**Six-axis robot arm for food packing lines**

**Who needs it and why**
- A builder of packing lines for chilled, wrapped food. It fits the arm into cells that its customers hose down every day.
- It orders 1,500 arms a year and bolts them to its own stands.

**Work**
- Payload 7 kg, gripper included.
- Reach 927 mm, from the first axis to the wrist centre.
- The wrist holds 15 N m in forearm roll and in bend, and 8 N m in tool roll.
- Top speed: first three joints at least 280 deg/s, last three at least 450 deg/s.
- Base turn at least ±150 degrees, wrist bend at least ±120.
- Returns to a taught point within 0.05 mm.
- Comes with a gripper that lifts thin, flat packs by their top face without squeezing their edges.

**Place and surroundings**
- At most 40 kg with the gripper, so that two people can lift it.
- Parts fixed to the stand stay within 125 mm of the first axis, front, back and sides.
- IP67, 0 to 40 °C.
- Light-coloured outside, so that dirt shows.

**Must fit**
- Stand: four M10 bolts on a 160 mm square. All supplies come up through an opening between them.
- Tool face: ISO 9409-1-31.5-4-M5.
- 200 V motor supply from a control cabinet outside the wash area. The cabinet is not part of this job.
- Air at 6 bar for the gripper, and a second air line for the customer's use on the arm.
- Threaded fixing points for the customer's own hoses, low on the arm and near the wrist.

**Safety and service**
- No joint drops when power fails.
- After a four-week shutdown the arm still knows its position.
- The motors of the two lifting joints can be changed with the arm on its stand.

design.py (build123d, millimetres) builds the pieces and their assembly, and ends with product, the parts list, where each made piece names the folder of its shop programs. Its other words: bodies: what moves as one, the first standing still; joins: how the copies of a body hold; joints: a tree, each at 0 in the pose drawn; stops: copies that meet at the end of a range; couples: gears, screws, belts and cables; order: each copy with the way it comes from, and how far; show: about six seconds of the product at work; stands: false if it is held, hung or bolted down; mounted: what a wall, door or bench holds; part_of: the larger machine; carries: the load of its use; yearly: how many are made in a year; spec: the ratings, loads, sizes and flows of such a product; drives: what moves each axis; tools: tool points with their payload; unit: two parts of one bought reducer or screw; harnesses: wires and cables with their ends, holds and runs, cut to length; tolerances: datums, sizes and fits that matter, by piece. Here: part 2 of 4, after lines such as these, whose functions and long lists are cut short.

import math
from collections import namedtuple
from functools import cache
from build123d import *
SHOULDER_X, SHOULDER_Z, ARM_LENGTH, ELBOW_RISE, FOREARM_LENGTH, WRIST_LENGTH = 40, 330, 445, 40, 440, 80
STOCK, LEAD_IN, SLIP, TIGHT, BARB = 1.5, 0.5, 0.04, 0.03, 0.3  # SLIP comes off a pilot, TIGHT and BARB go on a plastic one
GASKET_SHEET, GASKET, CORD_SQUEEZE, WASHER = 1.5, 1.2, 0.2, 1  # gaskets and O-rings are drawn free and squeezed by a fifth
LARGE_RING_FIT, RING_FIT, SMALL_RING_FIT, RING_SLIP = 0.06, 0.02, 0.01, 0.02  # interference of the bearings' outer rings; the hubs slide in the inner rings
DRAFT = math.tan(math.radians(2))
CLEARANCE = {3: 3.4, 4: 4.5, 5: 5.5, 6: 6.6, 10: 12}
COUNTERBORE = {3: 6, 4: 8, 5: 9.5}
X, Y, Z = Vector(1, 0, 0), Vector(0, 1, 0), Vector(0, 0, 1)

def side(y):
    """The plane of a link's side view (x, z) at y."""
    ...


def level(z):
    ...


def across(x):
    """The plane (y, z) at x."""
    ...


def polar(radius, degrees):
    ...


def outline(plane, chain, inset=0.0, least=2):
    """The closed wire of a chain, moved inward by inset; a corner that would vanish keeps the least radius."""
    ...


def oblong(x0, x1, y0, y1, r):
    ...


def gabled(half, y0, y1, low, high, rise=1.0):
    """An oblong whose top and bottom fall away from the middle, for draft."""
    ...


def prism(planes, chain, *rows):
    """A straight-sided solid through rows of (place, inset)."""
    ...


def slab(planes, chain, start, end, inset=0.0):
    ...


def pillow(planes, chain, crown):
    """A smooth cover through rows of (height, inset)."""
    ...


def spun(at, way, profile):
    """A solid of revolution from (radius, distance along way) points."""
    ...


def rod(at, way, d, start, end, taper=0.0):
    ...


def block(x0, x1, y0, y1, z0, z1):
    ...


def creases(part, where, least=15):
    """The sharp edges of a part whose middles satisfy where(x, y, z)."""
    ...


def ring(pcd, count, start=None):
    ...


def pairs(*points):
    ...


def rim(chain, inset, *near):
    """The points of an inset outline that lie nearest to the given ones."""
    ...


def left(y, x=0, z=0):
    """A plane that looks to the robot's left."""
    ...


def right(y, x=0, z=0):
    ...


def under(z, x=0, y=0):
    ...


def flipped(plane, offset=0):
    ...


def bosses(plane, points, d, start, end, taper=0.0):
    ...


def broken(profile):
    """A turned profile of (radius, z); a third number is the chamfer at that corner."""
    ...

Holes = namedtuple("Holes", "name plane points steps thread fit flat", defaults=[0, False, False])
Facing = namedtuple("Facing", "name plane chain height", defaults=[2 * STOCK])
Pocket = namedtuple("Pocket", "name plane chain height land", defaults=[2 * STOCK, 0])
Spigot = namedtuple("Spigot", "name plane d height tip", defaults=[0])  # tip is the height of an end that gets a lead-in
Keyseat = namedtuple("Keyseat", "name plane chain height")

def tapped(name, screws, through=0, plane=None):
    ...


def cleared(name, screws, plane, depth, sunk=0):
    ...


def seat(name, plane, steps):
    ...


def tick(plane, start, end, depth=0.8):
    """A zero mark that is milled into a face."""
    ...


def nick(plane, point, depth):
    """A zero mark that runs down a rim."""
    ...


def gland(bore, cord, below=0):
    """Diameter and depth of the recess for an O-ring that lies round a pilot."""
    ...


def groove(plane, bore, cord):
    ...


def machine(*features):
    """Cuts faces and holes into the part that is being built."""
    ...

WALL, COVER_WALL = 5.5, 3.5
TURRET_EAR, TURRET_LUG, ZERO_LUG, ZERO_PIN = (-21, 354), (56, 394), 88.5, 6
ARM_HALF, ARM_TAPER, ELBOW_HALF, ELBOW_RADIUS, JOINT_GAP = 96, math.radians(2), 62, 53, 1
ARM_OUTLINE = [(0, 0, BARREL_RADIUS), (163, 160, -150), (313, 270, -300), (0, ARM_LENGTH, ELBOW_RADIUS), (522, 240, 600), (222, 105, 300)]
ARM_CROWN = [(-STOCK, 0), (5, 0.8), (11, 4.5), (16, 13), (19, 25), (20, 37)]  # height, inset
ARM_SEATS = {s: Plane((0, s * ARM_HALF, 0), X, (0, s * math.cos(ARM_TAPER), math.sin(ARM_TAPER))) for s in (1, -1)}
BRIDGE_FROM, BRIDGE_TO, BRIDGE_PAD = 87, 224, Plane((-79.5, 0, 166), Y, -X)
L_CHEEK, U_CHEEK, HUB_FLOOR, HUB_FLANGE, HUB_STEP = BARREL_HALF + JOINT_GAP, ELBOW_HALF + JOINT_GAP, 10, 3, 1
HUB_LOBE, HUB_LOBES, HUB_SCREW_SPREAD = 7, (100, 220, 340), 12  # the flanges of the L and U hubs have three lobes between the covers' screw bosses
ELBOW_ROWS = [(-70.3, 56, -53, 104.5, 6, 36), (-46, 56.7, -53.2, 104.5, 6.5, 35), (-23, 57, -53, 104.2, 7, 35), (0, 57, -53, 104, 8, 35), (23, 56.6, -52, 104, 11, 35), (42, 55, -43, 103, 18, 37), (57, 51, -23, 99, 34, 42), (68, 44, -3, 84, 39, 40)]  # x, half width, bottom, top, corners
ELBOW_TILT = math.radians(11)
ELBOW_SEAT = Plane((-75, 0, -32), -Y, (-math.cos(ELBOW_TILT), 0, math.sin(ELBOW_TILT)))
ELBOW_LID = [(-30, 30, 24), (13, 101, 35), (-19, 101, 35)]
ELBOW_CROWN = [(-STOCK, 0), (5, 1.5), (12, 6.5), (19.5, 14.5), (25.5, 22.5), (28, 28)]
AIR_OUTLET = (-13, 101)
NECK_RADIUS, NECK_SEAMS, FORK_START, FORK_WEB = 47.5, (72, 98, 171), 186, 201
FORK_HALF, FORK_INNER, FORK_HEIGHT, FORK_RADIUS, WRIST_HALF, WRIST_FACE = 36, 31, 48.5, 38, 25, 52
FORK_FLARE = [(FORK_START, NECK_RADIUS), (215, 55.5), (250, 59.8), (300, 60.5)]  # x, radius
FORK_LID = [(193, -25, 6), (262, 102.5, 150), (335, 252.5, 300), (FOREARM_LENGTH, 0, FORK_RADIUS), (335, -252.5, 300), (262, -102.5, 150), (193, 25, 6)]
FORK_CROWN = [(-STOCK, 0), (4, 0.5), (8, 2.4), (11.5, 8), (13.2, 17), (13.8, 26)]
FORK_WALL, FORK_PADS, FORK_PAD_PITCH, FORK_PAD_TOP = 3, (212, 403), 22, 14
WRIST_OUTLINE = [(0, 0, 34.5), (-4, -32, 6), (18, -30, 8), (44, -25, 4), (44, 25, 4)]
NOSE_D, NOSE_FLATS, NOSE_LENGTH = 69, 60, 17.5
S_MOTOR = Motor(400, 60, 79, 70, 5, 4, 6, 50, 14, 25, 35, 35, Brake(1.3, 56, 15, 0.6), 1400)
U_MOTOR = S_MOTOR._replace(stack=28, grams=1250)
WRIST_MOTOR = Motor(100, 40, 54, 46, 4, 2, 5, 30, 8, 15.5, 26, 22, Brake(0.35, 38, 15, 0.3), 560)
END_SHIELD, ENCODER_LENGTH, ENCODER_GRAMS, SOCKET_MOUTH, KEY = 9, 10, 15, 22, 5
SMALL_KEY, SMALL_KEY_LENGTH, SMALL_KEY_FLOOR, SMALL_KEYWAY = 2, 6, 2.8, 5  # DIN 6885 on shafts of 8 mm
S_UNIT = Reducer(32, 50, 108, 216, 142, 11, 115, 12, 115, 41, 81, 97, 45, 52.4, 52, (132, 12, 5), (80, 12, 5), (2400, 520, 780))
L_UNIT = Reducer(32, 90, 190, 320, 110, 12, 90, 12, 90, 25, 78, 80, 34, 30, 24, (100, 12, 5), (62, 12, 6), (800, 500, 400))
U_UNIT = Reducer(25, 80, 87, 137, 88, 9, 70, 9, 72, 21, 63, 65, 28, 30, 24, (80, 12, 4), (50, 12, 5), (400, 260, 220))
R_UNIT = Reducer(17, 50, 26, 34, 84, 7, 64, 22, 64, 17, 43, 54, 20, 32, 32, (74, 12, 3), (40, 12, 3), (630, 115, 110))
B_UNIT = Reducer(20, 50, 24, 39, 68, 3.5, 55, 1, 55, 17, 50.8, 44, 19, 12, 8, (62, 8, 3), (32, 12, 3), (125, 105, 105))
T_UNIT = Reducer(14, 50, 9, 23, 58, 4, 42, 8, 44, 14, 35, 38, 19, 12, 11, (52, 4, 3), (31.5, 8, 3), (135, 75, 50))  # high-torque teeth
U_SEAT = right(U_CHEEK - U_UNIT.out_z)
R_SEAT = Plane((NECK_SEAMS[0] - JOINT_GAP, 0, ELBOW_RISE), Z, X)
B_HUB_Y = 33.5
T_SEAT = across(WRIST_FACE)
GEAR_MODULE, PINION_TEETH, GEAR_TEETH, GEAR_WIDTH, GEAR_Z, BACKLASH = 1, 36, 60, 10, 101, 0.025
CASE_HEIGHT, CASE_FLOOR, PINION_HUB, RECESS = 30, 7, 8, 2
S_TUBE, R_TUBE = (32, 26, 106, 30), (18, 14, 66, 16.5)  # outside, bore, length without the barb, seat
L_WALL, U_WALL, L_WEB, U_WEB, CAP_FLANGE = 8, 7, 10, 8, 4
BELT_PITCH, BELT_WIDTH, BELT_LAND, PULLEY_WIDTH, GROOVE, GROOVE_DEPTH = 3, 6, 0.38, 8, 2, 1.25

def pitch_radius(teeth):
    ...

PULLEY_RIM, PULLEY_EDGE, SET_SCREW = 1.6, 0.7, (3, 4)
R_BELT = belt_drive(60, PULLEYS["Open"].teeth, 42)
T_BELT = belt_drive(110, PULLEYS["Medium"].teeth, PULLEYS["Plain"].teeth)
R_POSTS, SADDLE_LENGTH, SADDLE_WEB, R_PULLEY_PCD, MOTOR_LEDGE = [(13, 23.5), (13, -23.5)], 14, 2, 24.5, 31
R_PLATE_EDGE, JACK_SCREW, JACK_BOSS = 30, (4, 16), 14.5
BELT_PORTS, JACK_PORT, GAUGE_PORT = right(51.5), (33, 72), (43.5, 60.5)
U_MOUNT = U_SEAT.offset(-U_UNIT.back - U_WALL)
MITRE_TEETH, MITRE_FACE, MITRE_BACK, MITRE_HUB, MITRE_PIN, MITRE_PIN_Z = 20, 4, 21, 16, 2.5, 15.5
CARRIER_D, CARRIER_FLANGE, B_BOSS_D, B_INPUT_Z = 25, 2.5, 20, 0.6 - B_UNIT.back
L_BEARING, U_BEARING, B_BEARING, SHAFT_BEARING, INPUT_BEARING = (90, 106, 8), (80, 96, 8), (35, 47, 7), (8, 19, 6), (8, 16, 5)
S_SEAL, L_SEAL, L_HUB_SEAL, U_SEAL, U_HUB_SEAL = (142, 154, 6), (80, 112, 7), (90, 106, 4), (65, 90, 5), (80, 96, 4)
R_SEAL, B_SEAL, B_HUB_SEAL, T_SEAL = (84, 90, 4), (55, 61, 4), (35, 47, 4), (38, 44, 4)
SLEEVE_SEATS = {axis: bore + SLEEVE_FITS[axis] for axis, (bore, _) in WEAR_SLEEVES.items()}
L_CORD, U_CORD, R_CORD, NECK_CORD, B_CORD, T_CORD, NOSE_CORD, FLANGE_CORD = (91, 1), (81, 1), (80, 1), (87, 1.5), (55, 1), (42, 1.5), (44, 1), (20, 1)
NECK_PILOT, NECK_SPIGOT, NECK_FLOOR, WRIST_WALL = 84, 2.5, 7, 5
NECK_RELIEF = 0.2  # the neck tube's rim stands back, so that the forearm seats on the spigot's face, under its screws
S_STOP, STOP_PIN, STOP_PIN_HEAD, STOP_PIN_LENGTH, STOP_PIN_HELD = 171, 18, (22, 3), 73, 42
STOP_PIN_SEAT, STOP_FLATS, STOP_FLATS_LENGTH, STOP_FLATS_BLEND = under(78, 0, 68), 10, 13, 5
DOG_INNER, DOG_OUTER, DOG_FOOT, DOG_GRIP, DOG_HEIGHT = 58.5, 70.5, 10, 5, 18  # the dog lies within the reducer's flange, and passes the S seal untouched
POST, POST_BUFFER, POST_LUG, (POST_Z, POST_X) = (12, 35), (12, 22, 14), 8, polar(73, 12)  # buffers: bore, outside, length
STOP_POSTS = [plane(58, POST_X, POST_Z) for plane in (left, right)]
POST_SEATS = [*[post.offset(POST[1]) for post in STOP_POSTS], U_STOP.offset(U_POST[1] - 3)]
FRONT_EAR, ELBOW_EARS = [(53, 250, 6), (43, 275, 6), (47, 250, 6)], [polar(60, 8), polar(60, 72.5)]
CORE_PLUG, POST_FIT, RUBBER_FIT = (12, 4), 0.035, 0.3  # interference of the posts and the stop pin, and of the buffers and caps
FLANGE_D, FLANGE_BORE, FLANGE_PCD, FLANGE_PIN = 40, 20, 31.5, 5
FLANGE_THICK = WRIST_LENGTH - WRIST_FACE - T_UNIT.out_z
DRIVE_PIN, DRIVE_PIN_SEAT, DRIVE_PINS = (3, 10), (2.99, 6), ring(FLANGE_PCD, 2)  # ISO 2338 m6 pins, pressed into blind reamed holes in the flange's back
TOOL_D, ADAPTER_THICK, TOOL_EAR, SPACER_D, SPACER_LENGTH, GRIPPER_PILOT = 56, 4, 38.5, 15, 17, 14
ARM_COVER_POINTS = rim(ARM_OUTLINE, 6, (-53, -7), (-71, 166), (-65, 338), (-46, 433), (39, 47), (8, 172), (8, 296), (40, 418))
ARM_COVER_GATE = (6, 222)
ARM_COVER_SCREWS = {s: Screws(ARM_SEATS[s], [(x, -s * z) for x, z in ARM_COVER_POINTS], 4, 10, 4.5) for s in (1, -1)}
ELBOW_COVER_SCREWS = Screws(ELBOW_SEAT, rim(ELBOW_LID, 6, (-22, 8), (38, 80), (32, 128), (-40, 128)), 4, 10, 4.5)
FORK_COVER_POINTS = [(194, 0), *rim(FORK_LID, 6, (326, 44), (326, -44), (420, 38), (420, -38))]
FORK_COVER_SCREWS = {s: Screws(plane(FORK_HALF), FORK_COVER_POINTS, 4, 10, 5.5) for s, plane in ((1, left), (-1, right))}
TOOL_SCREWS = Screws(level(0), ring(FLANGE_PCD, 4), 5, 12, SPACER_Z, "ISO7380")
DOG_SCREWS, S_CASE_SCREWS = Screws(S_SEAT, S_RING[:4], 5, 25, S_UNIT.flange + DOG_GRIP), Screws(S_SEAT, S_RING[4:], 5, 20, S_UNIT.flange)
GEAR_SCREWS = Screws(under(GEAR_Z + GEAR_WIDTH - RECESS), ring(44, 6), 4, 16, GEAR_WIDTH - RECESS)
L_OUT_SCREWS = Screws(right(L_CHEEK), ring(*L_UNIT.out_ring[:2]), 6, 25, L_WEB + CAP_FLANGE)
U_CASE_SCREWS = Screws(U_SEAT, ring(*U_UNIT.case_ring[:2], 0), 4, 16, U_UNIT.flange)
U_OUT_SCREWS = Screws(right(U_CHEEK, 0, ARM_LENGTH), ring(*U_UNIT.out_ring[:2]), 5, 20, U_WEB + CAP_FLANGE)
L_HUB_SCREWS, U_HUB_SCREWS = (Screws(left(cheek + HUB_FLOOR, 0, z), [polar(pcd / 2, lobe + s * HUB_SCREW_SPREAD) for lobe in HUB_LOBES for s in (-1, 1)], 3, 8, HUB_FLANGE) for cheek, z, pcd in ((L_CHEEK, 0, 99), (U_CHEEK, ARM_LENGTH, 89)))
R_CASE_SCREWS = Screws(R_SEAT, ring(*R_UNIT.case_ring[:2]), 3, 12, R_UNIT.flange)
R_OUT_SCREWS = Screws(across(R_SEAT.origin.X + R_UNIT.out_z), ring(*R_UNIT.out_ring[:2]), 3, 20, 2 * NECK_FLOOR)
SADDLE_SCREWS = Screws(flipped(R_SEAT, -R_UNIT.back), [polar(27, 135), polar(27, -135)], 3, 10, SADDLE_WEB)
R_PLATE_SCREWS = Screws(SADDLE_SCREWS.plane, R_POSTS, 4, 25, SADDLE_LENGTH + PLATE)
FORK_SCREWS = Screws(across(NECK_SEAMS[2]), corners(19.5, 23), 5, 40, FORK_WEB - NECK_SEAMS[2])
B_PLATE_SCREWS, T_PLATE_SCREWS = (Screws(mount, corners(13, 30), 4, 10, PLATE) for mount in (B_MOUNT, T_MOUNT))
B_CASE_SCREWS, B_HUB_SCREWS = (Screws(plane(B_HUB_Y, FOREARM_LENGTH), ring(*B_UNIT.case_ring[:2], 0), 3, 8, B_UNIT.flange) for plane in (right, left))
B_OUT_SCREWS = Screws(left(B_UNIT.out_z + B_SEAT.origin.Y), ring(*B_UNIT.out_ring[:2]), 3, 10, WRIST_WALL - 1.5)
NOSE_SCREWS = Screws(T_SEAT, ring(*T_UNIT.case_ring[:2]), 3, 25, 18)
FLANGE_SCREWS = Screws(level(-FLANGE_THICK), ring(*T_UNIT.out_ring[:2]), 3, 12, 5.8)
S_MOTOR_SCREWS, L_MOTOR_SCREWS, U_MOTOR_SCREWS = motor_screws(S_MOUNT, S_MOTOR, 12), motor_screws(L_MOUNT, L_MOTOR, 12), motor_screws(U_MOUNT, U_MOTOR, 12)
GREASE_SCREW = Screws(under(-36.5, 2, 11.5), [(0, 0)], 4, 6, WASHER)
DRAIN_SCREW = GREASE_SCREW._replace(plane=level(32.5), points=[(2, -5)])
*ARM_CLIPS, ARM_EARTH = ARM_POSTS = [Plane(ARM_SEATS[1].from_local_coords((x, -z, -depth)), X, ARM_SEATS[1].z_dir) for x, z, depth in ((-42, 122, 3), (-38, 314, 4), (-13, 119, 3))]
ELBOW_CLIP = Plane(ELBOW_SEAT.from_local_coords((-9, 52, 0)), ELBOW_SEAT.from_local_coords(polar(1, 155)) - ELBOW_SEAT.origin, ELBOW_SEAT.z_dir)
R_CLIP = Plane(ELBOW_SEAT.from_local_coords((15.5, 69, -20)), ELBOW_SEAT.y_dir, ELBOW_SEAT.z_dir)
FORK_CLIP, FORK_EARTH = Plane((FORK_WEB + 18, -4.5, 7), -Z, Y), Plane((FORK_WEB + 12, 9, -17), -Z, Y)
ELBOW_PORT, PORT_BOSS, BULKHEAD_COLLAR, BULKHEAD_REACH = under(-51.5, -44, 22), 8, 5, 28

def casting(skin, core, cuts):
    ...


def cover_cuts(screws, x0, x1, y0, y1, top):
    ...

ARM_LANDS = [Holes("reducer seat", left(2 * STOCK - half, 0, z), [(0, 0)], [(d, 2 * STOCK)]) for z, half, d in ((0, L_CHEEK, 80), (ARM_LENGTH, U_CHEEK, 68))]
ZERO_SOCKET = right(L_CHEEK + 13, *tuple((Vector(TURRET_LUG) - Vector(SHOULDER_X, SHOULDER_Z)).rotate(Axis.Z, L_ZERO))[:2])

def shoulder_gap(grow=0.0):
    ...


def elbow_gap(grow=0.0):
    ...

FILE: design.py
def post_lug(post, nose):
    """It hangs from the bridge and holds a stop post's inner end; nose is the extra metal in front."""
    start, end = sorted((post.origin.Y, post.offset(POST_LUG).origin.Y))
    chain = [(0, POST_Z - 1, 8.5), (POST_X + nose, POST_Z - 0.4, 8.5), (8, 108, 6), (-16, 94, 3)]
    return slab(side, chain, start - 2, end + 2) & prism(across, oblong(start, end, 50, 130, 1), (-35, 0.3), (0, -0.3), (35, 0.3))


@cache
def arm_skin():
    with BuildPart() as skin:
        add(slab(side, ARM_OUTLINE, -110, 110))
        for plane in ARM_SEATS.values():
            split(bisect_by=plane.offset(STOCK), keep=Keep.BOTTOM)
        add([shoulder_gap(), elbow_gap()], mode=Mode.SUBTRACT)
        fillet(creases(skin.part, lambda x, y, z: abs(y) < ARM_HALF - 3 - z * ARM_TAPER and abs(x) > 0.1, 25), 5)
        add(prism(BRIDGE_PAD.offset, oblong(-28, 28, -28, 28, 2), (-3.5, -0.2), (STOCK, 0.1)))
        add([rod((0, 0, 0), Y, 106, L_CHEEK, L_CHEEK + 6) - shoulder_gap(-1.7), rod((0, 0, ARM_LENGTH), Y, 95, U_CHEEK, U_CHEEK + 6) - elbow_gap(-1.7)])
        add([post_lug(post, nose) for post, nose in zip(STOP_POSTS, (4, -0.5))])
        add([boss for land in ARM_LANDS for boss in bosses(land.plane, land.points, land.steps[0][0] - 2.5, -9, -STOCK)])
    return skin.part


@cache
def arm_core():
    with BuildPart() as core:
        add(slab(side, ARM_OUTLINE, -120, 120, WALL))
        add([shoulder_gap(WALL + 0.5), elbow_gap(WALL + 0.5)], mode=Mode.SUBTRACT)
        for screws in ARM_COVER_SCREWS.values():
            add(bosses(screws.plane, screws.points, 13, -16, 50), mode=Mode.SUBTRACT)
        for screws, d, web in ((L_OUT_SCREWS, 80, L_WEB), (U_OUT_SCREWS, 66, U_WEB), (L_HUB_SCREWS, 114, 0), (U_HUB_SCREWS, 100, 0)):
            add(bosses(screws.plane, [(0, 0)], d, -4, web + STOCK + 1), mode=Mode.SUBTRACT)
        for screws, d, inner in ((L_OUT_SCREWS, 26, 0), (U_OUT_SCREWS, 26, 0), (L_HUB_SCREWS, L_BEARING[0] - 4, HUB_FLOOR), (U_HUB_SCREWS, U_BEARING[0] - 4, HUB_FLOOR)):
            add(bosses(screws.plane, [(0, 0)], d, -inner - 10, 15))
        add(slab(across, oblong(-84, 84, 116, 122, 2), -90, 40), mode=Mode.SUBTRACT)  # rib through the bridge
        add([boss for post in ARM_POSTS for boss in bosses(post, [(0, 0)], 12, -15, STOCK)], mode=Mode.SUBTRACT)
        add([boss for top in POST_SEATS for boss in bosses(top, [(0, 0)], 24, -11, 0)], mode=Mode.SUBTRACT)
        add(bosses(ZERO_SOCKET, [(0, 0)], 20, -10, 0), mode=Mode.SUBTRACT)
    return core.part


def hub_flange(bearing, play=0.0):
    return [(*polar(HUB_LOBE, lobe), (bearing[0] + HUB_STEP) / 2 + play) for lobe in HUB_LOBES]


ARM_CUTS = [
    Facing("pad", BRIDGE_PAD, oblong(-30, 30, -30, 30, 1)),
    *[Facing("cover seat", ARM_SEATS[s], oblong(-82, 66, *sorted((s * 66, -s * 503)), 1)) for s in (1, -1)],
    *[Holes("cover", screws.plane, screws.points, [(4, 6.6), (3.3, 7.8)], 4) for screws in ARM_COVER_SCREWS.values()],
    *[Holes("seat of a clip or lug", post.offset(STOCK), [(0, 0)], [(14, STOCK)]) for post in ARM_POSTS],
    *[Holes("clip or lug", post, [(0, 0)], [(4, 8), (3.3, 9.5)], 4) for post in ARM_POSTS],
    *[cut for screws, d, web in ((L_OUT_SCREWS, 76, L_WEB), (U_OUT_SCREWS, 62, U_WEB)) for cut in (
        Holes("cap seat", screws.plane.offset(web + 3), [(0, 0)], [(d, 3)]),
        seat("cap bore", screws.plane.offset(web), [(L_UNIT.bore, web + 3.5)]),
        cleared("reducer", screws, screws.plane.offset(web), web + 3.5))],
    Pocket("L hub seat", L_HUB_SCREWS.plane, hub_flange(L_BEARING, 0.3), 9, 14),
    Pocket("U hub seat", U_HUB_SCREWS.plane, hub_flange(U_BEARING, 0.3), 10, 14),
    seat("L hub bore", L_HUB_SCREWS.plane, [gland(*L_CORD), (L_BEARING[0] + HUB_STEP, HUB_FLOOR + 3.5)]),
    seat("U hub bore", U_HUB_SCREWS.plane, [gland(*U_CORD), (U_BEARING[0] + HUB_STEP, HUB_FLOOR + 3.5)]),
    tapped("L hub", L_HUB_SCREWS),
    tapped("U hub", U_HUB_SCREWS),
    *[seat("stop post", top, [(POST[0] - POST_FIT, depth)]) for top, depth in zip(POST_SEATS, (POST[1] + 1, POST[1] + 1, 15))],
    Holes("plug seat", ZERO_SOCKET, [(0, 0)], [CORE_PLUG], flat=True),
    Holes("zeroing pin", ZERO_SOCKET.offset(-CORE_PLUG[1]), [(0, 0)], [(ZERO_PIN, 8)], fit=True),
    nick(left(U_CHEEK + 16, 0, ARM_LENGTH + ELBOW_RADIUS), (0, 0), 8),
]


def make_upper_arm():
    return casting(arm_skin(), arm_core(), ARM_CUTS + ARM_LANDS)


def hollow(chain, crown, wall, points, boss=13):
    """The room under a cover, round its screw bosses."""
    steep = [math.atan2(b[0] - a[0], b[1] - a[1]) for a, b in zip(crown[:1] + crown, crown[1:] + crown[-1:])]
    rows = [(height - wall * math.cos(a), inset + wall * math.sin(a)) for (height, inset), a in zip(crown, steep)]
    with BuildPart() as room:
        add(pillow(level, chain, [(rows[0][0] - 1, rows[0][1]), *rows[1:]]))
        add(bosses(Plane.XY, points, boss, -5, 35, -DRAFT), mode=Mode.SUBTRACT)
    return room.part


@cache
def arm_cover_skin():
    return pillow(level, ARM_OUTLINE, ARM_CROWN)


def arm_cover_core():
    return hollow(ARM_OUTLINE, ARM_CROWN, COVER_WALL, [*ARM_COVER_POINTS, ARM_COVER_GATE], 17)


ARM_COVER_CUTS = {s: [
    Facing("gasket land", under(0), oblong(-82, 66, *sorted((-s * 66, s * 503)), 1)),
    *[Pocket("screw pocket", level(screws.grip - GASKET), [(x, -s * y, 5.5), (u, -s * v, 5.5)], 13) for (x, y), (u, v) in zip(ARM_COVER_POINTS, rim(ARM_OUTLINE, 0, *ARM_COVER_POINTS))],
    cleared("screws", screws, level(screws.grip - GASKET), screws.grip - GASKET),
] for s, screws in ARM_COVER_SCREWS.items()}


@cache
def make_right_arm_cover():
    return casting(arm_cover_skin(), arm_cover_core(), ARM_COVER_CUTS[-1])


def make_left_arm_cover():
    with BuildPart() as cover:
        add(make_right_arm_cover())
        mirror(about=Plane.XZ, mode=Mode.REPLACE)
    return cover.part


# ---------------------------------------------------------------- elbow
def elbow_station(x):
    """The sections behind the U axis lean more and more, up to the tilt of the cover."""
    tilt = ELBOW_TILT * max(x / ELBOW_ROWS[0][0], 0)
    return Plane((x, 0, 0), Y, (math.cos(tilt), 0, -math.sin(tilt)))


@cache
def elbow_skin():
    with BuildPart() as skin:
        loft([Face(outline(elbow_station(x), gabled(*row, rise=0.025 * (row[0] - row[3])))) for x, *row in ELBOW_ROWS])
        fillet(skin.faces().sort_by(Axis.X)[0].edges(), 4)
        add(rod((0, 0, ELBOW_RISE), X, 2 * NECK_RADIUS, 45, R_SEAT.origin.X + STOCK))
        fillet(creases(skin.part, lambda x, y, z: abs(math.hypot(y, z - ELBOW_RISE) - NECK_RADIUS) < 0.01 and 0 < x < R_SEAT.origin.X, 5), 3)
        add([rod((0, 0, 0), Y, 104, 20, ELBOW_HALF + STOCK, DRAFT / 2), rod((0, 0, 0), -Y, 101, 20, ELBOW_HALF + STOCK, DRAFT)])
        add([prism(side, [(x, z, 7), (0.7 * x, 0.7 * z, 9)], (-ELBOW_HALF - 1, 0), (-10, -1.5)) for x, z in ELBOW_EARS])  # ears of the stops
    return skin.part


@cache
def elbow_core():
    wall, back, flange = U_MOUNT.origin.Y + STOCK, U_MOUNT.origin.Y - U_WALL - STOCK, U_SEAT.origin.Y - STOCK
    with BuildPart() as core:
        loft([Face(outline(elbow_station(x), [c for c in gabled(*row) if c[0]], WALL - 1)) for x, *row in ELBOW_ROWS[:-1]], ruled=True)
        split(bisect_by=R_SEAT.offset(-R_UNIT.back), keep=Keep.BOTTOM)
        split(bisect_by=ELBOW_SEAT.offset(-WALL), keep=Keep.BOTTOM)
        add(spun((0, 0, 0), Y, [(0, -70), (50, -70), (50, -31), (45, -30), (45, wall), (0, wall)]), mode=Mode.SUBTRACT)
        add(rod((0, 0, 0), Y, U_BEARING[1] + 9, 46, 70), mode=Mode.SUBTRACT)
        add(spun((0, 0, 0), Y, [(0, -85), (42.5, -85), (42.5, flange), (33.5, flange), (33.5, back), (23.5, back), (23.5, 0), (44, 0), (44, 85), (0, 85)]))
        add(rod((0, 0, ELBOW_RISE), X, R_UNIT.rear - 2 * STOCK, 46, 95))
        add(slab(ELBOW_SEAT.offset, ELBOW_LID, -8, 20, 6))
        add(bosses(ELBOW_SEAT, ELBOW_COVER_SCREWS.points, 14, -12, 25), mode=Mode.SUBTRACT)
        add(slab(ELBOW_CLIP.offset, oblong(-20, 6, -6.5, 6.5, 5), -9, 25), mode=Mode.SUBTRACT)
        add([slab(R_CLIP.offset, [(0, 0, 5), (-4, -14, 6)], -11, -2), *bosses(R_CLIP, [(0, 0)], 11, -12, STOCK)], mode=Mode.SUBTRACT)
        add(bosses(ELBOW_PORT, [(0, 0)], 21, -PORT_BOSS, 0), mode=Mode.SUBTRACT)
        add([slab(BELT_PORTS.offset, [(*JACK_PORT, 11), (*GAUGE_PORT, 11)], -7, 5), *bosses(BELT_PORTS, [JACK_PORT], 11, -JACK_BOSS, 0)], mode=Mode.SUBTRACT)
    return core.part


ELBOW_CUTS = [
    Facing("right end", right(ELBOW_HALF), oblong(-52, 69, -52, 67, 1)),
    seat("seats of seal, reducer and motor", right(ELBOW_HALF), [(U_SEAL[1], U_SEAL[2]), (U_UNIT.od + 0.6, U_UNIT.out_z - JOINT_GAP), (U_UNIT.rear, U_UNIT.out_z + U_UNIT.back - 0.5), (U_MOTOR.pilot, 46)]),
    tapped("U reducer", U_CASE_SCREWS),
    Holes("way for the tap", U_SEAT, U_MOTOR_SCREWS.points, [(8, U_UNIT.back + 0.5)], flat=True),
    tapped("U motor", U_MOTOR_SCREWS, U_WALL + STOCK, U_MOUNT.offset(U_WALL - 0.5)),
    Holes("faces of the belt's ports", BELT_PORTS.offset(5), [JACK_PORT, GAUGE_PORT], [(15, 5)]),
    Holes("cap seats", BELT_PORTS, [JACK_PORT, GAUGE_PORT], [CORE_PLUG], flat=True),
    Holes("way for the gauge", BELT_PORTS.offset(-CORE_PLUG[1]), [GAUGE_PORT], [(10.5, 5)]),
    Holes("jack screw", BELT_PORTS.offset(-CORE_PLUG[1]), [JACK_PORT], [(JACK_SCREW[0], JACK_BOSS - CORE_PLUG[1] + 0.5)], JACK_SCREW[0]),
    Facing("left end", left(ELBOW_HALF), oblong(-53, 53, -53, 53, 1)),
    seat("bearing seat and motor face", left(ELBOW_HALF), [(U_BEARING[1] - RING_FIT, U_BEARING[2] + U_HUB_SEAL[2]), (U_BEARING[1] - 5, 17), (83, ELBOW_HALF - U_MOUNT.origin.Y)]),
    nick(left(ELBOW_HALF), (0, -51.5), 4),
    Facing("nose", R_SEAT, oblong(-50, 50, -50, 50, 1)),
    seat("pilot of the R reducer", R_SEAT, [(R_UNIT.rear, R_UNIT.back + 1)]),
    tapped("R reducer", R_CASE_SCREWS),
    groove(R_SEAT, *R_CORD),
    nick(R_SEAT, (0, -NECK_RADIUS), 5),
    Holes("port seat", ELBOW_PORT.offset(3), [(0, 0)], [(18, 3)]),
    Holes("air port", ELBOW_PORT, [(0, 0)], [(10, PORT_BOSS + 1)], 10),
    Facing("cover seat", ELBOW_SEAT, oblong(-62, 62, -25, 145, 1)),
    tapped("cover", ELBOW_COVER_SCREWS),
    Holes("clip", ELBOW_CLIP, [(0, 0)], [(4, 10)], 4),
    Holes("seat of the inner clip", R_CLIP.offset(STOCK), [(0, 0)], [(12, STOCK)]),
    Holes("inner clip", R_CLIP, [(0, 0)], [(4, 8), (3.3, 9.5)], 4),
]


def make_elbow_housing():
    return casting(elbow_skin(), elbow_core(), ELBOW_CUTS)


ELBOW_COVER_TOP = ELBOW_CROWN[-1][0] + 0.5


def elbow_cover_skin():
    return pillow(level, ELBOW_LID, ELBOW_CROWN) + rod((*AIR_OUTLET, ELBOW_COVER_TOP), Z, 17, -3, STOCK, 0.8)


def elbow_cover_core():
    return hollow(ELBOW_LID, ELBOW_CROWN, COVER_WALL, ELBOW_COVER_SCREWS.points) - bosses(Plane.XY, [AIR_OUTLET], 12, ELBOW_COVER_TOP - PORT_BOSS - STOCK, 35, -DRAFT)


ELBOW_COVER_CUTS = [
    *cover_cuts(ELBOW_COVER_SCREWS, -58, 52, 0, 140, 24),
    Holes("inner port seat", under(ELBOW_COVER_TOP - PORT_BOSS - STOCK, *AIR_OUTLET), [(0, 0)], [(14, STOCK)]),
    Holes("port seat", level(ELBOW_COVER_TOP + 2), [AIR_OUTLET], [(16, 2)]),
    Holes("air port", level(ELBOW_COVER_TOP), [AIR_OUTLET], [(5, PORT_BOSS + 1)], 5),
]


def make_elbow_cover():
    return casting(elbow_cover_skin(), elbow_cover_core(), ELBOW_COVER_CUTS)


# ---------------------------------------------------------------- forearm and wrist
def neck_tube_skin():
    return rod((0, 0, 0), X, 2 * NECK_RADIUS, NECK_SEAMS[1] - STOCK, NECK_SEAMS[2] + NECK_SPIGOT + STOCK)


def neck_tube_core():
    start, end, r = NECK_SEAMS[1] + NECK_FLOOR + STOCK, NECK_SEAMS[2] - 5, NECK_RADIUS - WALL + 1
    with BuildPart() as core:
        add(spun((0, 0, 0), X, [(0, 80), (13, 80), (13, start), (r - 3, start), (r, start + 3), (r, end - 3), (r - 3, end), (24, end), (24, 195), (0, 195)]))
        add([slab(across, [(y, z, 6), (1.3 * y, 1.3 * z, 7)], end - 11, end + 2) for y, z in FORK_SCREWS.points], mode=Mode.SUBTRACT)
    return core.part


NECK_TUBE_CUTS = [
    Facing("back", flipped(across(NECK_SEAMS[1])), oblong(-50, 50, -50, 50, 1)),
    seat("pilot", flipped(across(NECK_SEAMS[1])), [(30, NECK_FLOOR + 2)]),
    cleared("reducer", R_OUT_SCREWS, flipped(across(NECK_SEAMS[1])), NECK_FLOOR + 2),
    groove(flipped(across(NECK_SEAMS[1])), *NECK_CORD),
    Facing("front", across(NECK_SEAMS[2] + NECK_SPIGOT), oblong(-50, 50, -50, 50, 1)),
    Spigot("spigot", across(NECK_SEAMS[2] - NECK_RELIEF), NECK_PILOT - SLIP, NECK_SPIGOT + 1),
    groove(across(NECK_SEAMS[2]), *NECK_CORD),
    Holes("screw seat", across(NECK_SEAMS[2] + NECK_SPIGOT), [(0, 0)], [(50, NECK_SEAMS[2] + NECK_SPIGOT - NECK_SEAMS[1] - NECK_FLOOR)]),
    tapped("forearm", FORK_SCREWS._replace(grip=FORK_SCREWS.grip - NECK_SPIGOT), plane=FORK_SCREWS.plane.offset(NECK_SPIGOT)),
]


def make_neck_tube():
    return casting(neck_tube_skin(), neck_tube_core(), NECK_TUBE_CUTS)


def fork_body(inset, half):
    flare = [(x, r - inset) for x, r in FORK_FLARE]
    with BuildPart() as body:
        with BuildSketch():
            with BuildLine():
                Spline(*flare, tangents=(polar(1, 18), (1, 0)))
                Polyline(flare[-1], (500, flare[-1][1]), (500, 0), (FORK_START, 0), flare[0])
            make_face()
        revolve(axis=Axis.X)
        chain = [(160, 10 - FORK_HEIGHT, 10), (332, 300 - FORK_HEIGHT, 300), (FOREARM_LENGTH, 0, FORK_RADIUS), (332, FORK_HEIGHT - 300, 300), (160, FORK_HEIGHT - 10, 10)]
        add(slab(side, chain, -half, half, inset), mode=Mode.INTERSECT)
    return body.part


def fork_gap(grow=0.0):
    return Solid.make_loft([outline(level(z), oblong(x, 520, -half, half, 4), -grow) for z, x, half in ((-55, 339, FORK_INNER + 1), (0, 356, FORK_INNER), (55, 339, FORK_INNER + 1))], ruled=True)


@cache
def forearm_skin():
    with BuildPart() as skin:
        add(fork_body(0, FORK_HALF + STOCK))
        add(fork_gap(), mode=Mode.SUBTRACT)
        add(rod((0, 0, 0), X, 2 * NECK_RADIUS, NECK_SEAMS[2] - STOCK, FORK_START))
        for s in (1, -1):
            add(rod((FOREARM_LENGTH, 0, 0), Y * s, 2 * FORK_RADIUS - 5, WRIST_HALF + JOINT_GAP - STOCK, FORK_INNER + 2))
        fillet(creases(skin.part, lambda x, y, z: 335 < x < 350 and abs(z) > 45 and abs(y) < 20), 2)
    return skin.part


FORK_WINDOW = oblong(FORK_WEB + 1, 338, -24, 24, 3)


@cache
def forearm_core():
    with BuildPart() as core:
        add(fork_body(WALL - 1, FORK_HALF - 5))
        add(block(FORK_WEB + 1, 336, -50, 50, -60, 60), mode=Mode.INTERSECT)
        for screws in (B_PLATE_SCREWS, T_PLATE_SCREWS):  # ledges under the motor plates
            add(slab(screws.plane.offset, oblong(-29, 29, -50, 50, 3), -7, 5), mode=Mode.SUBTRACT)
        add([boss for screws in FORK_COVER_SCREWS.values() for boss in bosses(screws.plane, screws.points[1:3], 11, -11, 0)], mode=Mode.SUBTRACT)
        add(slab(side, FORK_WINDOW, -60, 60))
        add(spun((0, 0, 0), X, [(0, 150), (40.5, 150), (40.5, 180), (24, 188), (20, 195), (20, 204), (0, 204)]))
        add([slab(across, [(y, z, 6), (1.3 * y, 1.3 * z, 7)], 140, FORK_WEB) for y, z in FORK_SCREWS.points], mode=Mode.SUBTRACT)
        add([slab(FORK_CLIP.offset, [(0, 0, 5.5), (-17, 20, 6)], -8, STOCK), slab(FORK_EARTH.offset, [(0, 0, 5.5), (10, 14, 6)], -8, STOCK)], mode=Mode.SUBTRACT)
        add(rod((FOREARM_LENGTH, 0, 0), Y, B_UNIT.body - 4, -60, 60))
    return core.part


B_RECESS = FORK_HALF - B_HUB_Y

FOREARM_CUTS = [
    Facing("back", flipped(across(NECK_SEAMS[2])), oblong(-56, 56, -56, 56, 1)),
    seat("pilot", flipped(across(NECK_SEAMS[2])), [(NECK_PILOT, NECK_SPIGOT)]),
    cleared("neck", FORK_SCREWS, flipped(across(NECK_SEAMS[2])), FORK_SCREWS.grip + 2),
    *[cut for cover, plate, hub in ((FORK_COVER_SCREWS[1], T_PLATE_SCREWS, B_HUB_SCREWS), (FORK_COVER_SCREWS[-1], B_PLATE_SCREWS, B_CASE_SCREWS)) for cut in (
        Pocket("cover seat", cover.plane, oblong(FORK_START - 1.2, 482, -52, 52, 11), NECK_RADIUS - FORK_HALF + 1),
        Pocket("seat of the motor plate", plate.plane, oblong(-25, 25, -36, 36, 4.5), FORK_HALF - MOTOR_LEDGE + 1),
        Pocket("seat of the neck screws", cover.plane.offset(-21), oblong(FORK_WEB, FORK_WEB + 10, -31, 31, 3.5), 22),
        seat("hub seat", hub.plane.offset(B_RECESS), [(B_UNIT.od + 0.4, B_RECESS), gland(*B_CORD, B_RECESS)] + [(B_UNIT.body, FORK_HALF + B_HUB_Y + 1)] * (hub is B_HUB_SCREWS)),  # both prongs are bored in line
        Holes("hub", hub.plane, hub.points, [(3, 5.3), (2.5, 6.1)], 3),  # blind, as the fork's gaps are wet
        tapped("motor plate", plate, 8),
        tapped("cover", cover))],
    *[Holes("seat of a clip or lug", post.offset(STOCK), [(0, 0)], [(d, STOCK)]) for post, d in ((FORK_CLIP, 15), (FORK_EARTH, 12))],
    *[Holes("clip or lug", post, [(0, 0)], [(4, 9)], 4) for post in (FORK_CLIP, FORK_EARTH)],
]
# A straight driver reaches the neck screws between the prongs, through holes that are plugged afterwards
FORK_PLUG_X = 346
FORK_ACCESS = Holes("ways for the driver", across(FORK_PLUG_X + 6), FORK_SCREWS.points, [(CORE_PLUG[0], CORE_PLUG[1] + 6), (10.5, 17)])
FORK_END_CUTS = [FORK_ACCESS, tick(across(FOREARM_LENGTH + FORK_RADIUS), (FORK_INNER - 2, 0), (FORK_HALF - 2.5, 0))]


def make_forearm():
    with BuildPart() as forearm:
        add(casting(forearm_skin(), forearm_core(), FOREARM_CUTS + FORK_END_CUTS))
        with Locations((FOREARM_LENGTH, 0, 0)):  # inner faces of the fork
            Box(2 * FORK_RADIUS - 2, 2 * (WRIST_HALF + JOINT_GAP), 2 * FORK_RADIUS - 2, mode=Mode.SUBTRACT)
    return forearm.part


def fork_pads():
    return [[(x, -FORK_PAD_PITCH / 2, 6.5), (x, FORK_PAD_PITCH / 2, 6.5)] for x in FORK_PADS]


@cache
def forearm_cover_skin():
    with BuildPart() as skin:
        add(pillow(level, FORK_LID, FORK_CROWN))
        add([prism(level, pad, (10, -1.5), (FORK_PAD_TOP + 0.6, 0)) for pad in fork_pads()])
    return skin.part


def forearm_cover_core():
    return hollow(FORK_LID, FORK_CROWN, FORK_WALL, FORK_COVER_POINTS, 12)


PAD_HOLES = Holes("pads", level(FORK_PAD_TOP + 0.6), [(x, y) for pad in fork_pads() for x, y, _ in pad], [(4, 6)], 4)
FOREARM_COVER_CUTS = [
    *cover_cuts(FORK_COVER_SCREWS[1], 182, 482, -50, 50, 15),
    Pocket("notch of the end screw", level(FORK_COVER_SCREWS[1].grip - GASKET), [(FORK_START, 0, 4.3), (*FORK_COVER_POINTS[0], 4.3)], 9),
    PAD_HOLES,
]


def make_forearm_cover():
    return casting(forearm_cover_skin(), forearm_cover_core(), FOREARM_COVER_CUTS)


@cache
def wrist_skin():
    with BuildPart() as skin:
        add(prism(side, WRIST_OUTLINE, (-WRIST_HALF - STOCK, 0.7), (0, 0), (WRIST_HALF + STOCK, 0.7)))
        add(prism(side, oblong(41, WRIST_FACE + STOCK + 0.7, -30, 30, 2), (-28, 0.7), (0, 0), (28, 0.7)) & rod((0, 0, 0), X, NOSE_D + 1, 30, 60))
    return skin.part


def wrist_core():
    return spun((0, 0, 0), Y, [(0, -45), (20, -45), (20, -20), (8, -20), (8, -11), (20, -11), (20, 45), (0, 45)]) + spun((0, 0, 0), X, [(0, 0), (10.5, 0), (10.5, 32), (14, 32), (18, 36), (18, 70), (0, 70)])


WRIST_CUTS = [
    Pocket("right side", right(WRIST_HALF), oblong(-37, 40, -42, 42, 11), land=28),
    seat("seal seat and pilot", right(WRIST_HALF), [(B_SEAL[1], B_SEAL[2]), (B_UNIT.body + 2, 5.5), (B_UNIT.out_d, WRIST_HALF + B_OUT_SCREWS.plane.origin.Y)]),
    Pocket("left side", left(WRIST_HALF), oblong(-37, 40, -42, 42, 11), land=28),
    seat("bearing seat", left(WRIST_HALF), [(B_BEARING[1] - RING_FIT, B_BEARING[2] + B_HUB_SEAL[2]), (44, WRIST_HALF - B_OUT_SCREWS.plane.origin.Y - WRIST_WALL)]),
    cleared("B reducer", B_OUT_SCREWS, B_OUT_SCREWS.plane.offset(WRIST_WALL), WRIST_WALL + 1, WRIST_WALL - B_OUT_SCREWS.grip),
    tick(left(28), (43, 0), (49, 0)),
    Facing("front", T_SEAT, oblong(-35, 35, -35, 35, 1)),
    seat("seats of reducer and bearing carrier", T_SEAT, [gland(*T_CORD), (T_UNIT.rear, T_UNIT.back + CARRIER_FLANGE), (CARRIER_D, 36)]),
    tapped("nose", NOSE_SCREWS),
    tick(under(-37.5), (10, -17), (10, 4))._replace(name="groove"),
    *[cut for screw in (GREASE_SCREW, DRAIN_SCREW) for cut in (
        Holes("plug seat", screw.plane.offset(2.5), screw.points, [(9.5, 2.5)]),
        Holes("grease way", screw.plane, screw.points, [(4, 8), (3.3, 17)], 4))],
]


def make_wrist_housing():
    return casting(wrist_skin(), wrist_core(), WRIST_CUTS)


# ---------------------------------------------------------------- turned pieces
def turned(profile, *cuts):
    with BuildPart() as piece:
        with BuildSketch(Plane.XZ):
            with BuildLine():
                Polyline(*broken(profile), close=True)
            make_face()
        revolve(axis=Axis.Z)
        machine(*cuts)
    return piece.part


def sleeve(bore, outside, start, end, edge=0.3):
    return [(bore / 2, start, edge), (outside / 2, start, edge), (outside / 2, end, edge), (bore / 2, end, edge)]


def journal(bearing, sleeve_seat, end, shoulder):
    """A hub's nose: it slides in the bearing and grips the wear sleeve behind it."""
    slide, grip, step = (bearing[0] - RING_SLIP) / 2, sleeve_seat / 2, end + bearing[2]
    return [(slide, end, LEAD_IN), (slide, step), (grip, step + LEAD_IN), (grip, shoulder)]


def cable_hub(bearing, seal, sleeve_seat):
    bore, end, pilot = bearing[0] / 2 - 2.5, -(HUB_FLOOR + JOINT_GAP + seal[2] + bearing[2]), (bearing[0] + HUB_STEP - SLIP) / 2
    flange = (bearing[0] + HUB_STEP) / 2 + HUB_LOBE + 0.5
    return [(bore, end, 1.5), *journal(bearing, sleeve_seat, end, -HUB_FLOOR), (pilot, 1 - HUB_FLOOR), (pilot, 0), (flange, 0), (flange, HUB_FLANGE), (bore, HUB_FLANGE, 2.5)]


def hub_holes(screws, jacks=HUB_LOBES):
    top, radius = level(screws.grip), math.hypot(*screws.points[0])
    return [cleared("flange", screws, top, screws.grip + 0.1), Holes("jacking threads", top, [polar(radius, angle) for angle in jacks], [(screws.d, screws.grip + 0.1)], screws.d)]


def output_cap(unit, web, flange):
    """It centres the arm on a reducer, shuts the grease in and spreads the screws' load on the casting."""
    pilot = (unit.bore - SLIP) / 2
    return [(0, -web - 4), (pilot, -web - 4, 1), (pilot, 0), (flange / 2, 0, 0.3), (flange / 2, CAP_FLANGE, LEAD_IN), (0, CAP_FLANGE)]


def cap_holes(screws):
    return [cleared("flange", screws, level(CAP_FLANGE), CAP_FLANGE + 0.1), Holes("grease port", level(CAP_FLANGE), [(0, 0)], [(10, screws.grip + 4.1)], 10)]


L_HUB, U_HUB = cable_hub(L_BEARING, L_HUB_SEAL, SLEEVE_SEATS["L"]), cable_hub(U_BEARING, U_HUB_SEAL, SLEEVE_SEATS["U"])
B_HUB_END, B_HUB_STEP, SHAFT_SPACER = WRIST_HALF - B_HUB_SEAL[2] - B_BEARING[2] - B_HUB_Y, WRIST_HALF + JOINT_GAP - B_HUB_Y, 4
SHAFT_COLLAR, SHAFT_SEAT, SHAFT_SHOULDER = MITRE_BACK + 2 * SHAFT_BEARING[2] + SHAFT_SPACER, (SHAFT_BEARING[1] - SMALL_RING_FIT) / 2, 8.5
B_HUB_TOP = SHAFT_COLLAR + 1 - B_HUB_Y
B_HUB = [(10.5, B_HUB_END, 1), *journal(B_BEARING, SLEEVE_SEATS["B"], B_HUB_END, B_HUB_STEP), ((B_UNIT.body - SLIP) / 2, B_HUB_STEP, LEAD_IN), ((B_UNIT.body - SLIP) / 2, 0), (B_UNIT.od / 2, 0, 0.3), (B_UNIT.od / 2, B_UNIT.flange, 0.3),
         (13, B_UNIT.flange), (13, B_HUB_TOP, 0.3), (SHAFT_SHOULDER, B_HUB_TOP), (SHAFT_SHOULDER, SHAFT_COLLAR - B_HUB_Y), (SHAFT_SEAT, SHAFT_COLLAR - B_HUB_Y), (SHAFT_SEAT, MITRE_BACK - B_HUB_Y, 0.3), (10.5, MITRE_BACK - B_HUB_Y)]
# The T input's two bearings and their spacer are shut in between the carrier's lip and the reducer's back
CARRIER_END = WRIST_FACE - T_UNIT.back
CARRIER_SPACER = CARRIER_END - MITRE_BACK - 2 * SHAFT_BEARING[2]
T_CARRIER = [(SHAFT_SHOULDER, MITRE_BACK - 1.5), ((CARRIER_D - RING_SLIP) / 2, MITRE_BACK - 1.5, LEAD_IN), ((CARRIER_D - RING_SLIP) / 2, CARRIER_END - CARRIER_FLANGE), (T_UNIT.rear / 2 - 0.25, CARRIER_END - CARRIER_FLANGE, 0.3),
             (T_UNIT.rear / 2 - 0.25, CARRIER_END, 0.3), (SHAFT_SEAT, CARRIER_END, 0.3), (SHAFT_SEAT, MITRE_BACK), (SHAFT_SHOULDER, MITRE_BACK)]
# The saddle carries the R motor's plate and leads its heat into the elbow's nose
R_SADDLE = sleeve(45, R_UNIT.rear - 2, 0, SADDLE_LENGTH)
SADDLE_HOLES = [cleared(name, screws, level(SADDLE_LENGTH), SADDLE_LENGTH + 0.1) for name, screws in (("reducer", SADDLE_SCREWS), ("motor plate", R_PLATE_SCREWS))]
SADDLE_GAPS = [Pocket(name, level(SADDLE_WEB), chain, SADDLE_LENGTH - SADDLE_WEB) for name, chain in (
    ("foot", oblong(-36, -9, -38, 38, 4.5)), ("way for the belt", [(7, -16.4, 4.5), (22, -13.6, 4.5), (22, 13.6, 4.5), (7, 16.4, 4.5)]), ("way for the gauge", oblong(18, 36, -32, 32, 4.5)))]
B_HUB_CUTS = [*hub_holes(B_HUB_SCREWS, (67.5, 247.5)), Pocket("notches for the pin punch", under(MITRE_PIN_Z + 2.5 - B_HUB_Y), [(*polar(r, -T_BELT.turns[1]), 2.5) for r in (-21, 21)], 4.5)]
SHAFT_END = MOTOR_LEDGE + WRIST_MOTOR.reach
BEVEL_SHAFT = [(0, 9), (4, 9, 0.3), (4, SHAFT_COLLAR), (5.2, SHAFT_COLLAR), (5.2, SHAFT_END - PULLEY_WIDTH), (4, SHAFT_END - PULLEY_WIDTH), (4, SHAFT_END, 0.3), (0, SHAFT_END)]
SHAFT_KEY = Plane((SMALL_KEY_FLOOR, 0, SHAFT_END - PULLEY_WIDTH / 2), Z, X)
SHAFT_CUTS = [Keyseat("keyseat", SHAFT_KEY, [(s * (SMALL_KEY_LENGTH - SMALL_KEY) / 2, 0, SMALL_KEY / 2) for s in (-1, 1)], SMALL_KEY), Holes("cross pin", across(4), [(0, MITRE_PIN_Z)], [(MITRE_PIN, 8.1)])]
S_STOP_PIN = [(0, -STOP_PIN_HEAD[1]), (STOP_PIN_HEAD[0] / 2, -STOP_PIN_HEAD[1], LEAD_IN), (STOP_PIN_HEAD[0] / 2, 0), ((STOP_PIN + POST_FIT) / 2, 0), ((STOP_PIN + POST_FIT) / 2, STOP_PIN_HELD),
              (STOP_PIN / 2 - 0.05, STOP_PIN_HELD + 3), (STOP_PIN / 2 - 0.05, STOP_PIN_LENGTH, LEAD_IN), (0, STOP_PIN_LENGTH)]
L_CAP, U_CAP = output_cap(L_UNIT, L_WEB, 74), output_cap(U_UNIT, U_WEB, 60)
CUP_FLOOR, CUP_END = R_UNIT.out_z - JOINT_GAP, NECK_SEAMS[1] - NECK_SEAMS[0]
NECK_CUP = [(R_SEAL[1] / 2, 0, LEAD_IN), (NECK_RADIUS, 0, LEAD_IN), (NECK_RADIUS, CUP_END, LEAD_IN), (15 - SLIP / 2, CUP_END), (15 - SLIP / 2, CUP_END + 4, LEAD_IN), (R_TUBE[3] / 2, CUP_END + 4), (R_TUBE[3] / 2, CUP_FLOOR, LEAD_IN),
            (R_UNIT.out_d / 2, CUP_FLOOR), (R_UNIT.out_d / 2, CUP_FLOOR - RECESS, 0.3), (43, CUP_FLOOR - RECESS), (43, R_SEAL[2] + LEAD_IN), (R_SEAL[1] / 2, R_SEAL[2] + LEAD_IN)]
NECK_CUP_HOLES = [cleared("reducer", R_OUT_SCREWS, level(CUP_END), NECK_FLOOR + 0.5), nick(under(0), (NECK_RADIUS, 0), 5)]
NOSE_GLAND = gland(*NOSE_CORD)
NOSE = [(T_UNIT.body / 2, NOSE_GLAND[1], 0.3), (NOSE_GLAND[0] / 2, NOSE_GLAND[1]), (NOSE_GLAND[0] / 2, 0), (T_UNIT.od / 2, 0), (NOSE_D / 2, 7), (NOSE_D / 2, NOSE_LENGTH, 1), (T_UNIT.body / 2, NOSE_LENGTH, LEAD_IN)]
NOSE_HOLES = [cleared("screws", NOSE_SCREWS, level(NOSE_LENGTH), NOSE_LENGTH + 0.5, NOSE_LENGTH + T_UNIT.flange - NOSE_SCREWS.grip),
              tick(level(NOSE_LENGTH), (T_UNIT.body / 2 + 2, 0), (NOSE_FLATS / 2 + 1, 0), 0.5), nick(level(NOSE_LENGTH), (NOSE_FLATS / 2, 0), 5)]
TOOL_FLANGE = [(0, -FLANGE_THICK - 2), ((T_UNIT.bore - SLIP) / 2, -FLANGE_THICK - 2, 0.3), ((T_UNIT.bore - SLIP) / 2, -FLANGE_THICK), (FLANGE_D / 2, -FLANGE_THICK, 0.3), (FLANGE_D / 2, 0, 0.3), (FLANGE_BORE / 2, 0, 0.3), (FLANGE_BORE / 2, -6), (0, -6)]
TOOL_FLANGE_HOLES = [tapped("tool", TOOL_SCREWS, FLANGE_THICK + 0.1), cleared("reducer", FLANGE_SCREWS, level(0), FLANGE_THICK + 0.1, FLANGE_THICK - FLANGE_SCREWS.grip), Holes("pin", level(0), [(FLANGE_PCD / 2, 0)], [(FLANGE_PIN, FLANGE_THICK + 0.1)], fit=True),
                     nick(under(-FLANGE_THICK), (0, -FLANGE_D / 2), 2.5), groove(under(-FLANGE_THICK), *FLANGE_CORD), Holes("drive pins", under(-FLANGE_THICK), DRIVE_PINS, [DRIVE_PIN_SEAT], fit=True)]
TOOL_ADAPTER = [(0, -3), ((FLANGE_BORE - SLIP) / 2, -3, LEAD_IN), ((FLANGE_BORE - SLIP) / 2, 0), (TOOL_D / 2, 0, 0.3), (TOOL_D / 2, ADAPTER_THICK, 0.3), (0, ADAPTER_THICK)]
TOOL_ADAPTER_HOLES = [cleared("screws", TOOL_SCREWS, level(ADAPTER_THICK), ADAPTER_THICK + 0.1), Holes("pin", level(ADAPTER_THICK), [(FLANGE_PCD / 2, 0)], [(FLANGE_PIN, ADAPTER_THICK + 0.1)], fit=True)]


def cable_tube(outside, bore, length, seat_d, seat_length):
    """The shoulder is at z = 0, with the seat and its barb below it."""
    r, hook, end = seat_d / 2 + TIGHT, -seat_length - 0.3, length - seat_length
    return [(bore / 2, hook - 3, 0.6), (r - BARB, hook - 3), (r + BARB, hook - 1), (r + BARB, hook), (r, hook), (r, 0), (outside / 2, 0), (outside / 2, end, 0.3), (bore / 2, end, 0.8)]


S_CABLE_TUBE, R_CABLE_TUBE = cable_tube(*S_TUBE, CASE_FLOOR), cable_tube(*R_TUBE, NECK_FLOOR + 4)


def lobed_hub(profile, bearing, screws):
    with BuildPart() as hub:
        add(turned(profile, *hub_holes(screws)))
        extrude(area(hub_flange(bearing)), amount=30, both=True, mode=Mode.INTERSECT)
    return hub.part


def make_l_hub():
    return lobed_hub(L_HUB, L_BEARING, L_HUB_SCREWS)


def make_u_hub():
    return lobed_hub(U_HUB, U_BEARING, U_HUB_SCREWS)


def make_b_hub():
    return turned(B_HUB, *B_HUB_CUTS)


def make_t_carrier():
    return turned(T_CARRIER)


def make_r_saddle():
    return turned(R_SADDLE, *SADDLE_HOLES, *SADDLE_GAPS)


@cache
def dog_skin():
    """A curved foot with a tooth whose flanks lie flat on the stop pin."""
    spread = math.radians(180 - S_STOP)
    apex = STOP_FLATS / 2 / math.sin(spread)
    with BuildPart() as skin:
        with BuildSketch(level(-STOCK)) as foot:
            SlotArc(CenterArc((0, 0), (DOG_INNER + DOG_OUTER) / 2, 133, 94, mode=Mode.PRIVATE), DOG_OUTER - DOG_INNER)
        extrude(amount=STOCK + DOG_FOOT, dir=Z)
        with BuildSketch(level(DOG_FOOT)):
            Polygon((-apex, 0), *[(-apex - DOG_OUTER, s * DOG_OUTER * math.tan(spread)) for s in (1, -1)], align=None)
            add(foot.sketch_local, mode=Mode.INTERSECT)
        extrude(amount=DOG_HEIGHT - DOG_FOOT, dir=Z)
        fillet(skin.edges().filter_by(GeomType.LINE).filter_by_position(Axis.Z, DOG_FOOT - 0.1, DOG_FOOT + 0.1), 1)
    return skin.part


DOG_CUTS = [Facing("foot", under(0), oblong(-75, -30, -60, 60, 1)),
            *[Pocket("screw seat", level(DOG_GRIP), [(x, y, COUNTERBORE[5] / 2), (1.1 * x, 1.1 * y, COUNTERBORE[5] / 2)], DOG_FOOT - DOG_GRIP + 0.1) for x, y in DOG_SCREWS.points],
            cleared("screws", DOG_SCREWS, level(DOG_GRIP), DOG_GRIP + 0.1)]


def make_s_dog():
    with BuildPart() as dog:
        add(dog_skin())
        machine(*DOG_CUTS)
    return dog.part


def make_s_stop_pin():
    with BuildPart() as pin:
        add(turned(S_STOP_PIN))
        with BuildSketch(Plane.XZ):
            with Locations(*pairs((STOP_FLATS / 2 + STOP_PIN / 2, STOP_PIN_LENGTH))):
                RectangleRounded(STOP_PIN, 2 * STOP_FLATS_LENGTH, STOP_FLATS_BLEND)
        extrude(amount=STOP_PIN, both=True, mode=Mode.SUBTRACT)
    return pin.part


def make_bevel_shaft():
    return turned(BEVEL_SHAFT, *SHAFT_CUTS)


def make_l_cap():
    return turned(L_CAP, *cap_holes(L_OUT_SCREWS))


def make_u_cap():
    return turned(U_CAP, *cap_holes(U_OUT_SCREWS))


def make_neck_cup():
    return turned(NECK_CUP, *NECK_CUP_HOLES)


def make_nose():
    with BuildPart() as nose:
        add(turned(NOSE, *NOSE_HOLES))
        Box(NOSE_FLATS, NOSE_FLATS, 3 * NOSE_LENGTH, mode=Mode.INTERSECT)
    return nose.part


def make_tool_flange():
    return turned(TOOL_FLANGE, *TOOL_FLANGE_HOLES)


def make_tool_adapter():
    return turned(TOOL_ADAPTER, *TOOL_ADAPTER_HOLES)


def make_s_cable_tube():
    return turned(S_CABLE_TUBE)


def make_r_cable_tube():
    return turned(R_CABLE_TUBE)


# ---------------------------------------------------------------- gears and pulleys
def involute(teeth, cone=1.0):
    """A gear's outline, with a tooth on +x; cone is the ratio of virtual to real teeth of a bevel gear."""
    pressure, pitch = math.radians(20), GEAR_MODULE * teeth / 2
    root, tip, base = pitch - 1.25 * GEAR_MODULE / cone, pitch + GEAR_MODULE / cone, pitch * cone * math.cos(pressure)

    def half(r):
        angle = math.acos(min(base / (r * cone), 1))
        return math.degrees((math.pi * GEAR_MODULE / 2 - BACKLASH * cone ** 2) / 2 / pitch + cone * (math.tan(pressure) - pressure - math.tan(angle) + angle))

    edges = []
    for k in range(teeth):
        rise, fall = ([polar(r, 360 * k / teeth + s * half(r)) for r in (root, pitch, tip)] for s in (-1, 1))
        edges += [Edge.make_three_point_arc(*rise), Edge.make_line(rise[2], fall[2]), Edge.make_three_point_arc(*fall[::-1]), Edge.make_line(fall[0], polar(root, 360 * (k + 1) / teeth - half(root)))]
    return Face(Wire(edges))


PINION_TIP, GEAR_TIP = (GEAR_MODULE * (teeth + 2) / 2 for teeth in (PINION_TEETH, GEAR_TEETH))
PINION_LENGTH, KEYWAY = PINION_HUB + GEAR_WIDTH + 1, S_MOTOR.shaft / 2 + 2.3
PINION = [(S_MOTOR.shaft / 2, 0, LEAD_IN), (13, 0, LEAD_IN), (13, PINION_HUB), (PINION_TIP, PINION_HUB), (PINION_TIP, PINION_LENGTH), (S_MOTOR.shaft / 2, PINION_LENGTH, LEAD_IN)]
PINION_HOLES = [Holes("set screw", Plane((-13, 0, PINION_HUB / 2), Z, -X), [(0, 0)], [(4, 7)], 4)]


GEAR = [(18, 0, LEAD_IN), (GEAR_TIP, 0), (GEAR_TIP, GEAR_WIDTH), (S_UNIT.shaft / 2, GEAR_WIDTH, 0.3), (S_UNIT.shaft / 2, GEAR_WIDTH - RECESS), (18, GEAR_WIDTH - RECESS)]
R_PULLEY_TIP, R_PULLEY_FACE, R_PULLEY_LENGTH, R_INPUT_BORE = pitch_radius(R_BELT.driven) - BELT_LAND, PULLEY_WIDTH - PULLEY_EDGE, PULLEY_WIDTH + 0.5, R_TUBE[0] + 1
R_PULLEY = [(R_INPUT_BORE / 2, 0, LEAD_IN), (R_PULLEY_TIP, 0), (R_PULLEY_TIP, R_PULLEY_FACE), (R_PULLEY_TIP + PULLEY_RIM, R_PULLEY_FACE, 0.3), (R_PULLEY_TIP + PULLEY_RIM, R_PULLEY_LENGTH),
            (R_UNIT.shaft / 2, R_PULLEY_LENGTH, 0.3), (R_UNIT.shaft / 2, PULLEY_WIDTH - RECESS), (R_INPUT_BORE / 2, PULLEY_WIDTH - RECESS)]
GEAR_HOLES = [cleared("screws", GEAR_SCREWS, under(0), GEAR_WIDTH - 1)]
R_PULLEY_HOLES = [Holes("screws", under(0), ring(R_PULLEY_PCD, 6, 0), [(CLEARANCE[3], PULLEY_WIDTH - 1)])]


def keyway(start, end):
    return block(0, KEYWAY, -KEY / 2, KEY / 2, start, end)


def make_s_pinion():
    with BuildPart() as pinion:
        add(turned(PINION, *PINION_HOLES))
        extrude(involute(PINION_TEETH), amount=30, both=True, mode=Mode.INTERSECT)
        add(keyway(-1, PINION_LENGTH + 1), mode=Mode.SUBTRACT)
    return pinion.part


def make_s_gear():
    with BuildPart() as gear:
        add(turned(GEAR, *GEAR_HOLES))
        extrude(involute(GEAR_TEETH), amount=30, both=True, mode=Mode.INTERSECT)
    return gear.part


def grooves(teeth):
    with BuildSketch() as sketch:
        with PolarLocations(pitch_radius(teeth) - BELT_LAND - GROOVE_DEPTH + GROOVE, teeth):
            SlotOverall(2 * GROOVE, GROOVE)
    return sketch.sketch


def make_r_pulley():
    with BuildPart() as pulley:
        add(turned(R_PULLEY, *R_PULLEY_HOLES))
        extrude(grooves(R_BELT.driven), amount=R_PULLEY_FACE, mode=Mode.SUBTRACT)
    return pulley.part


def small_key(z):
    """The key of a pulley that starts at z."""
    return slab(Plane((SMALL_KEY_FLOOR, 0, z + PULLEY_WIDTH / 2), Z, X).offset, SHAFT_CUTS[0].chain, 0, SMALL_KEY)


def make_shaft_key():
    with BuildPart() as key:
        with BuildSketch():
            SlotOverall(SMALL_KEY_LENGTH, SMALL_KEY)
        extrude(amount=SMALL_KEY)
    return key.part
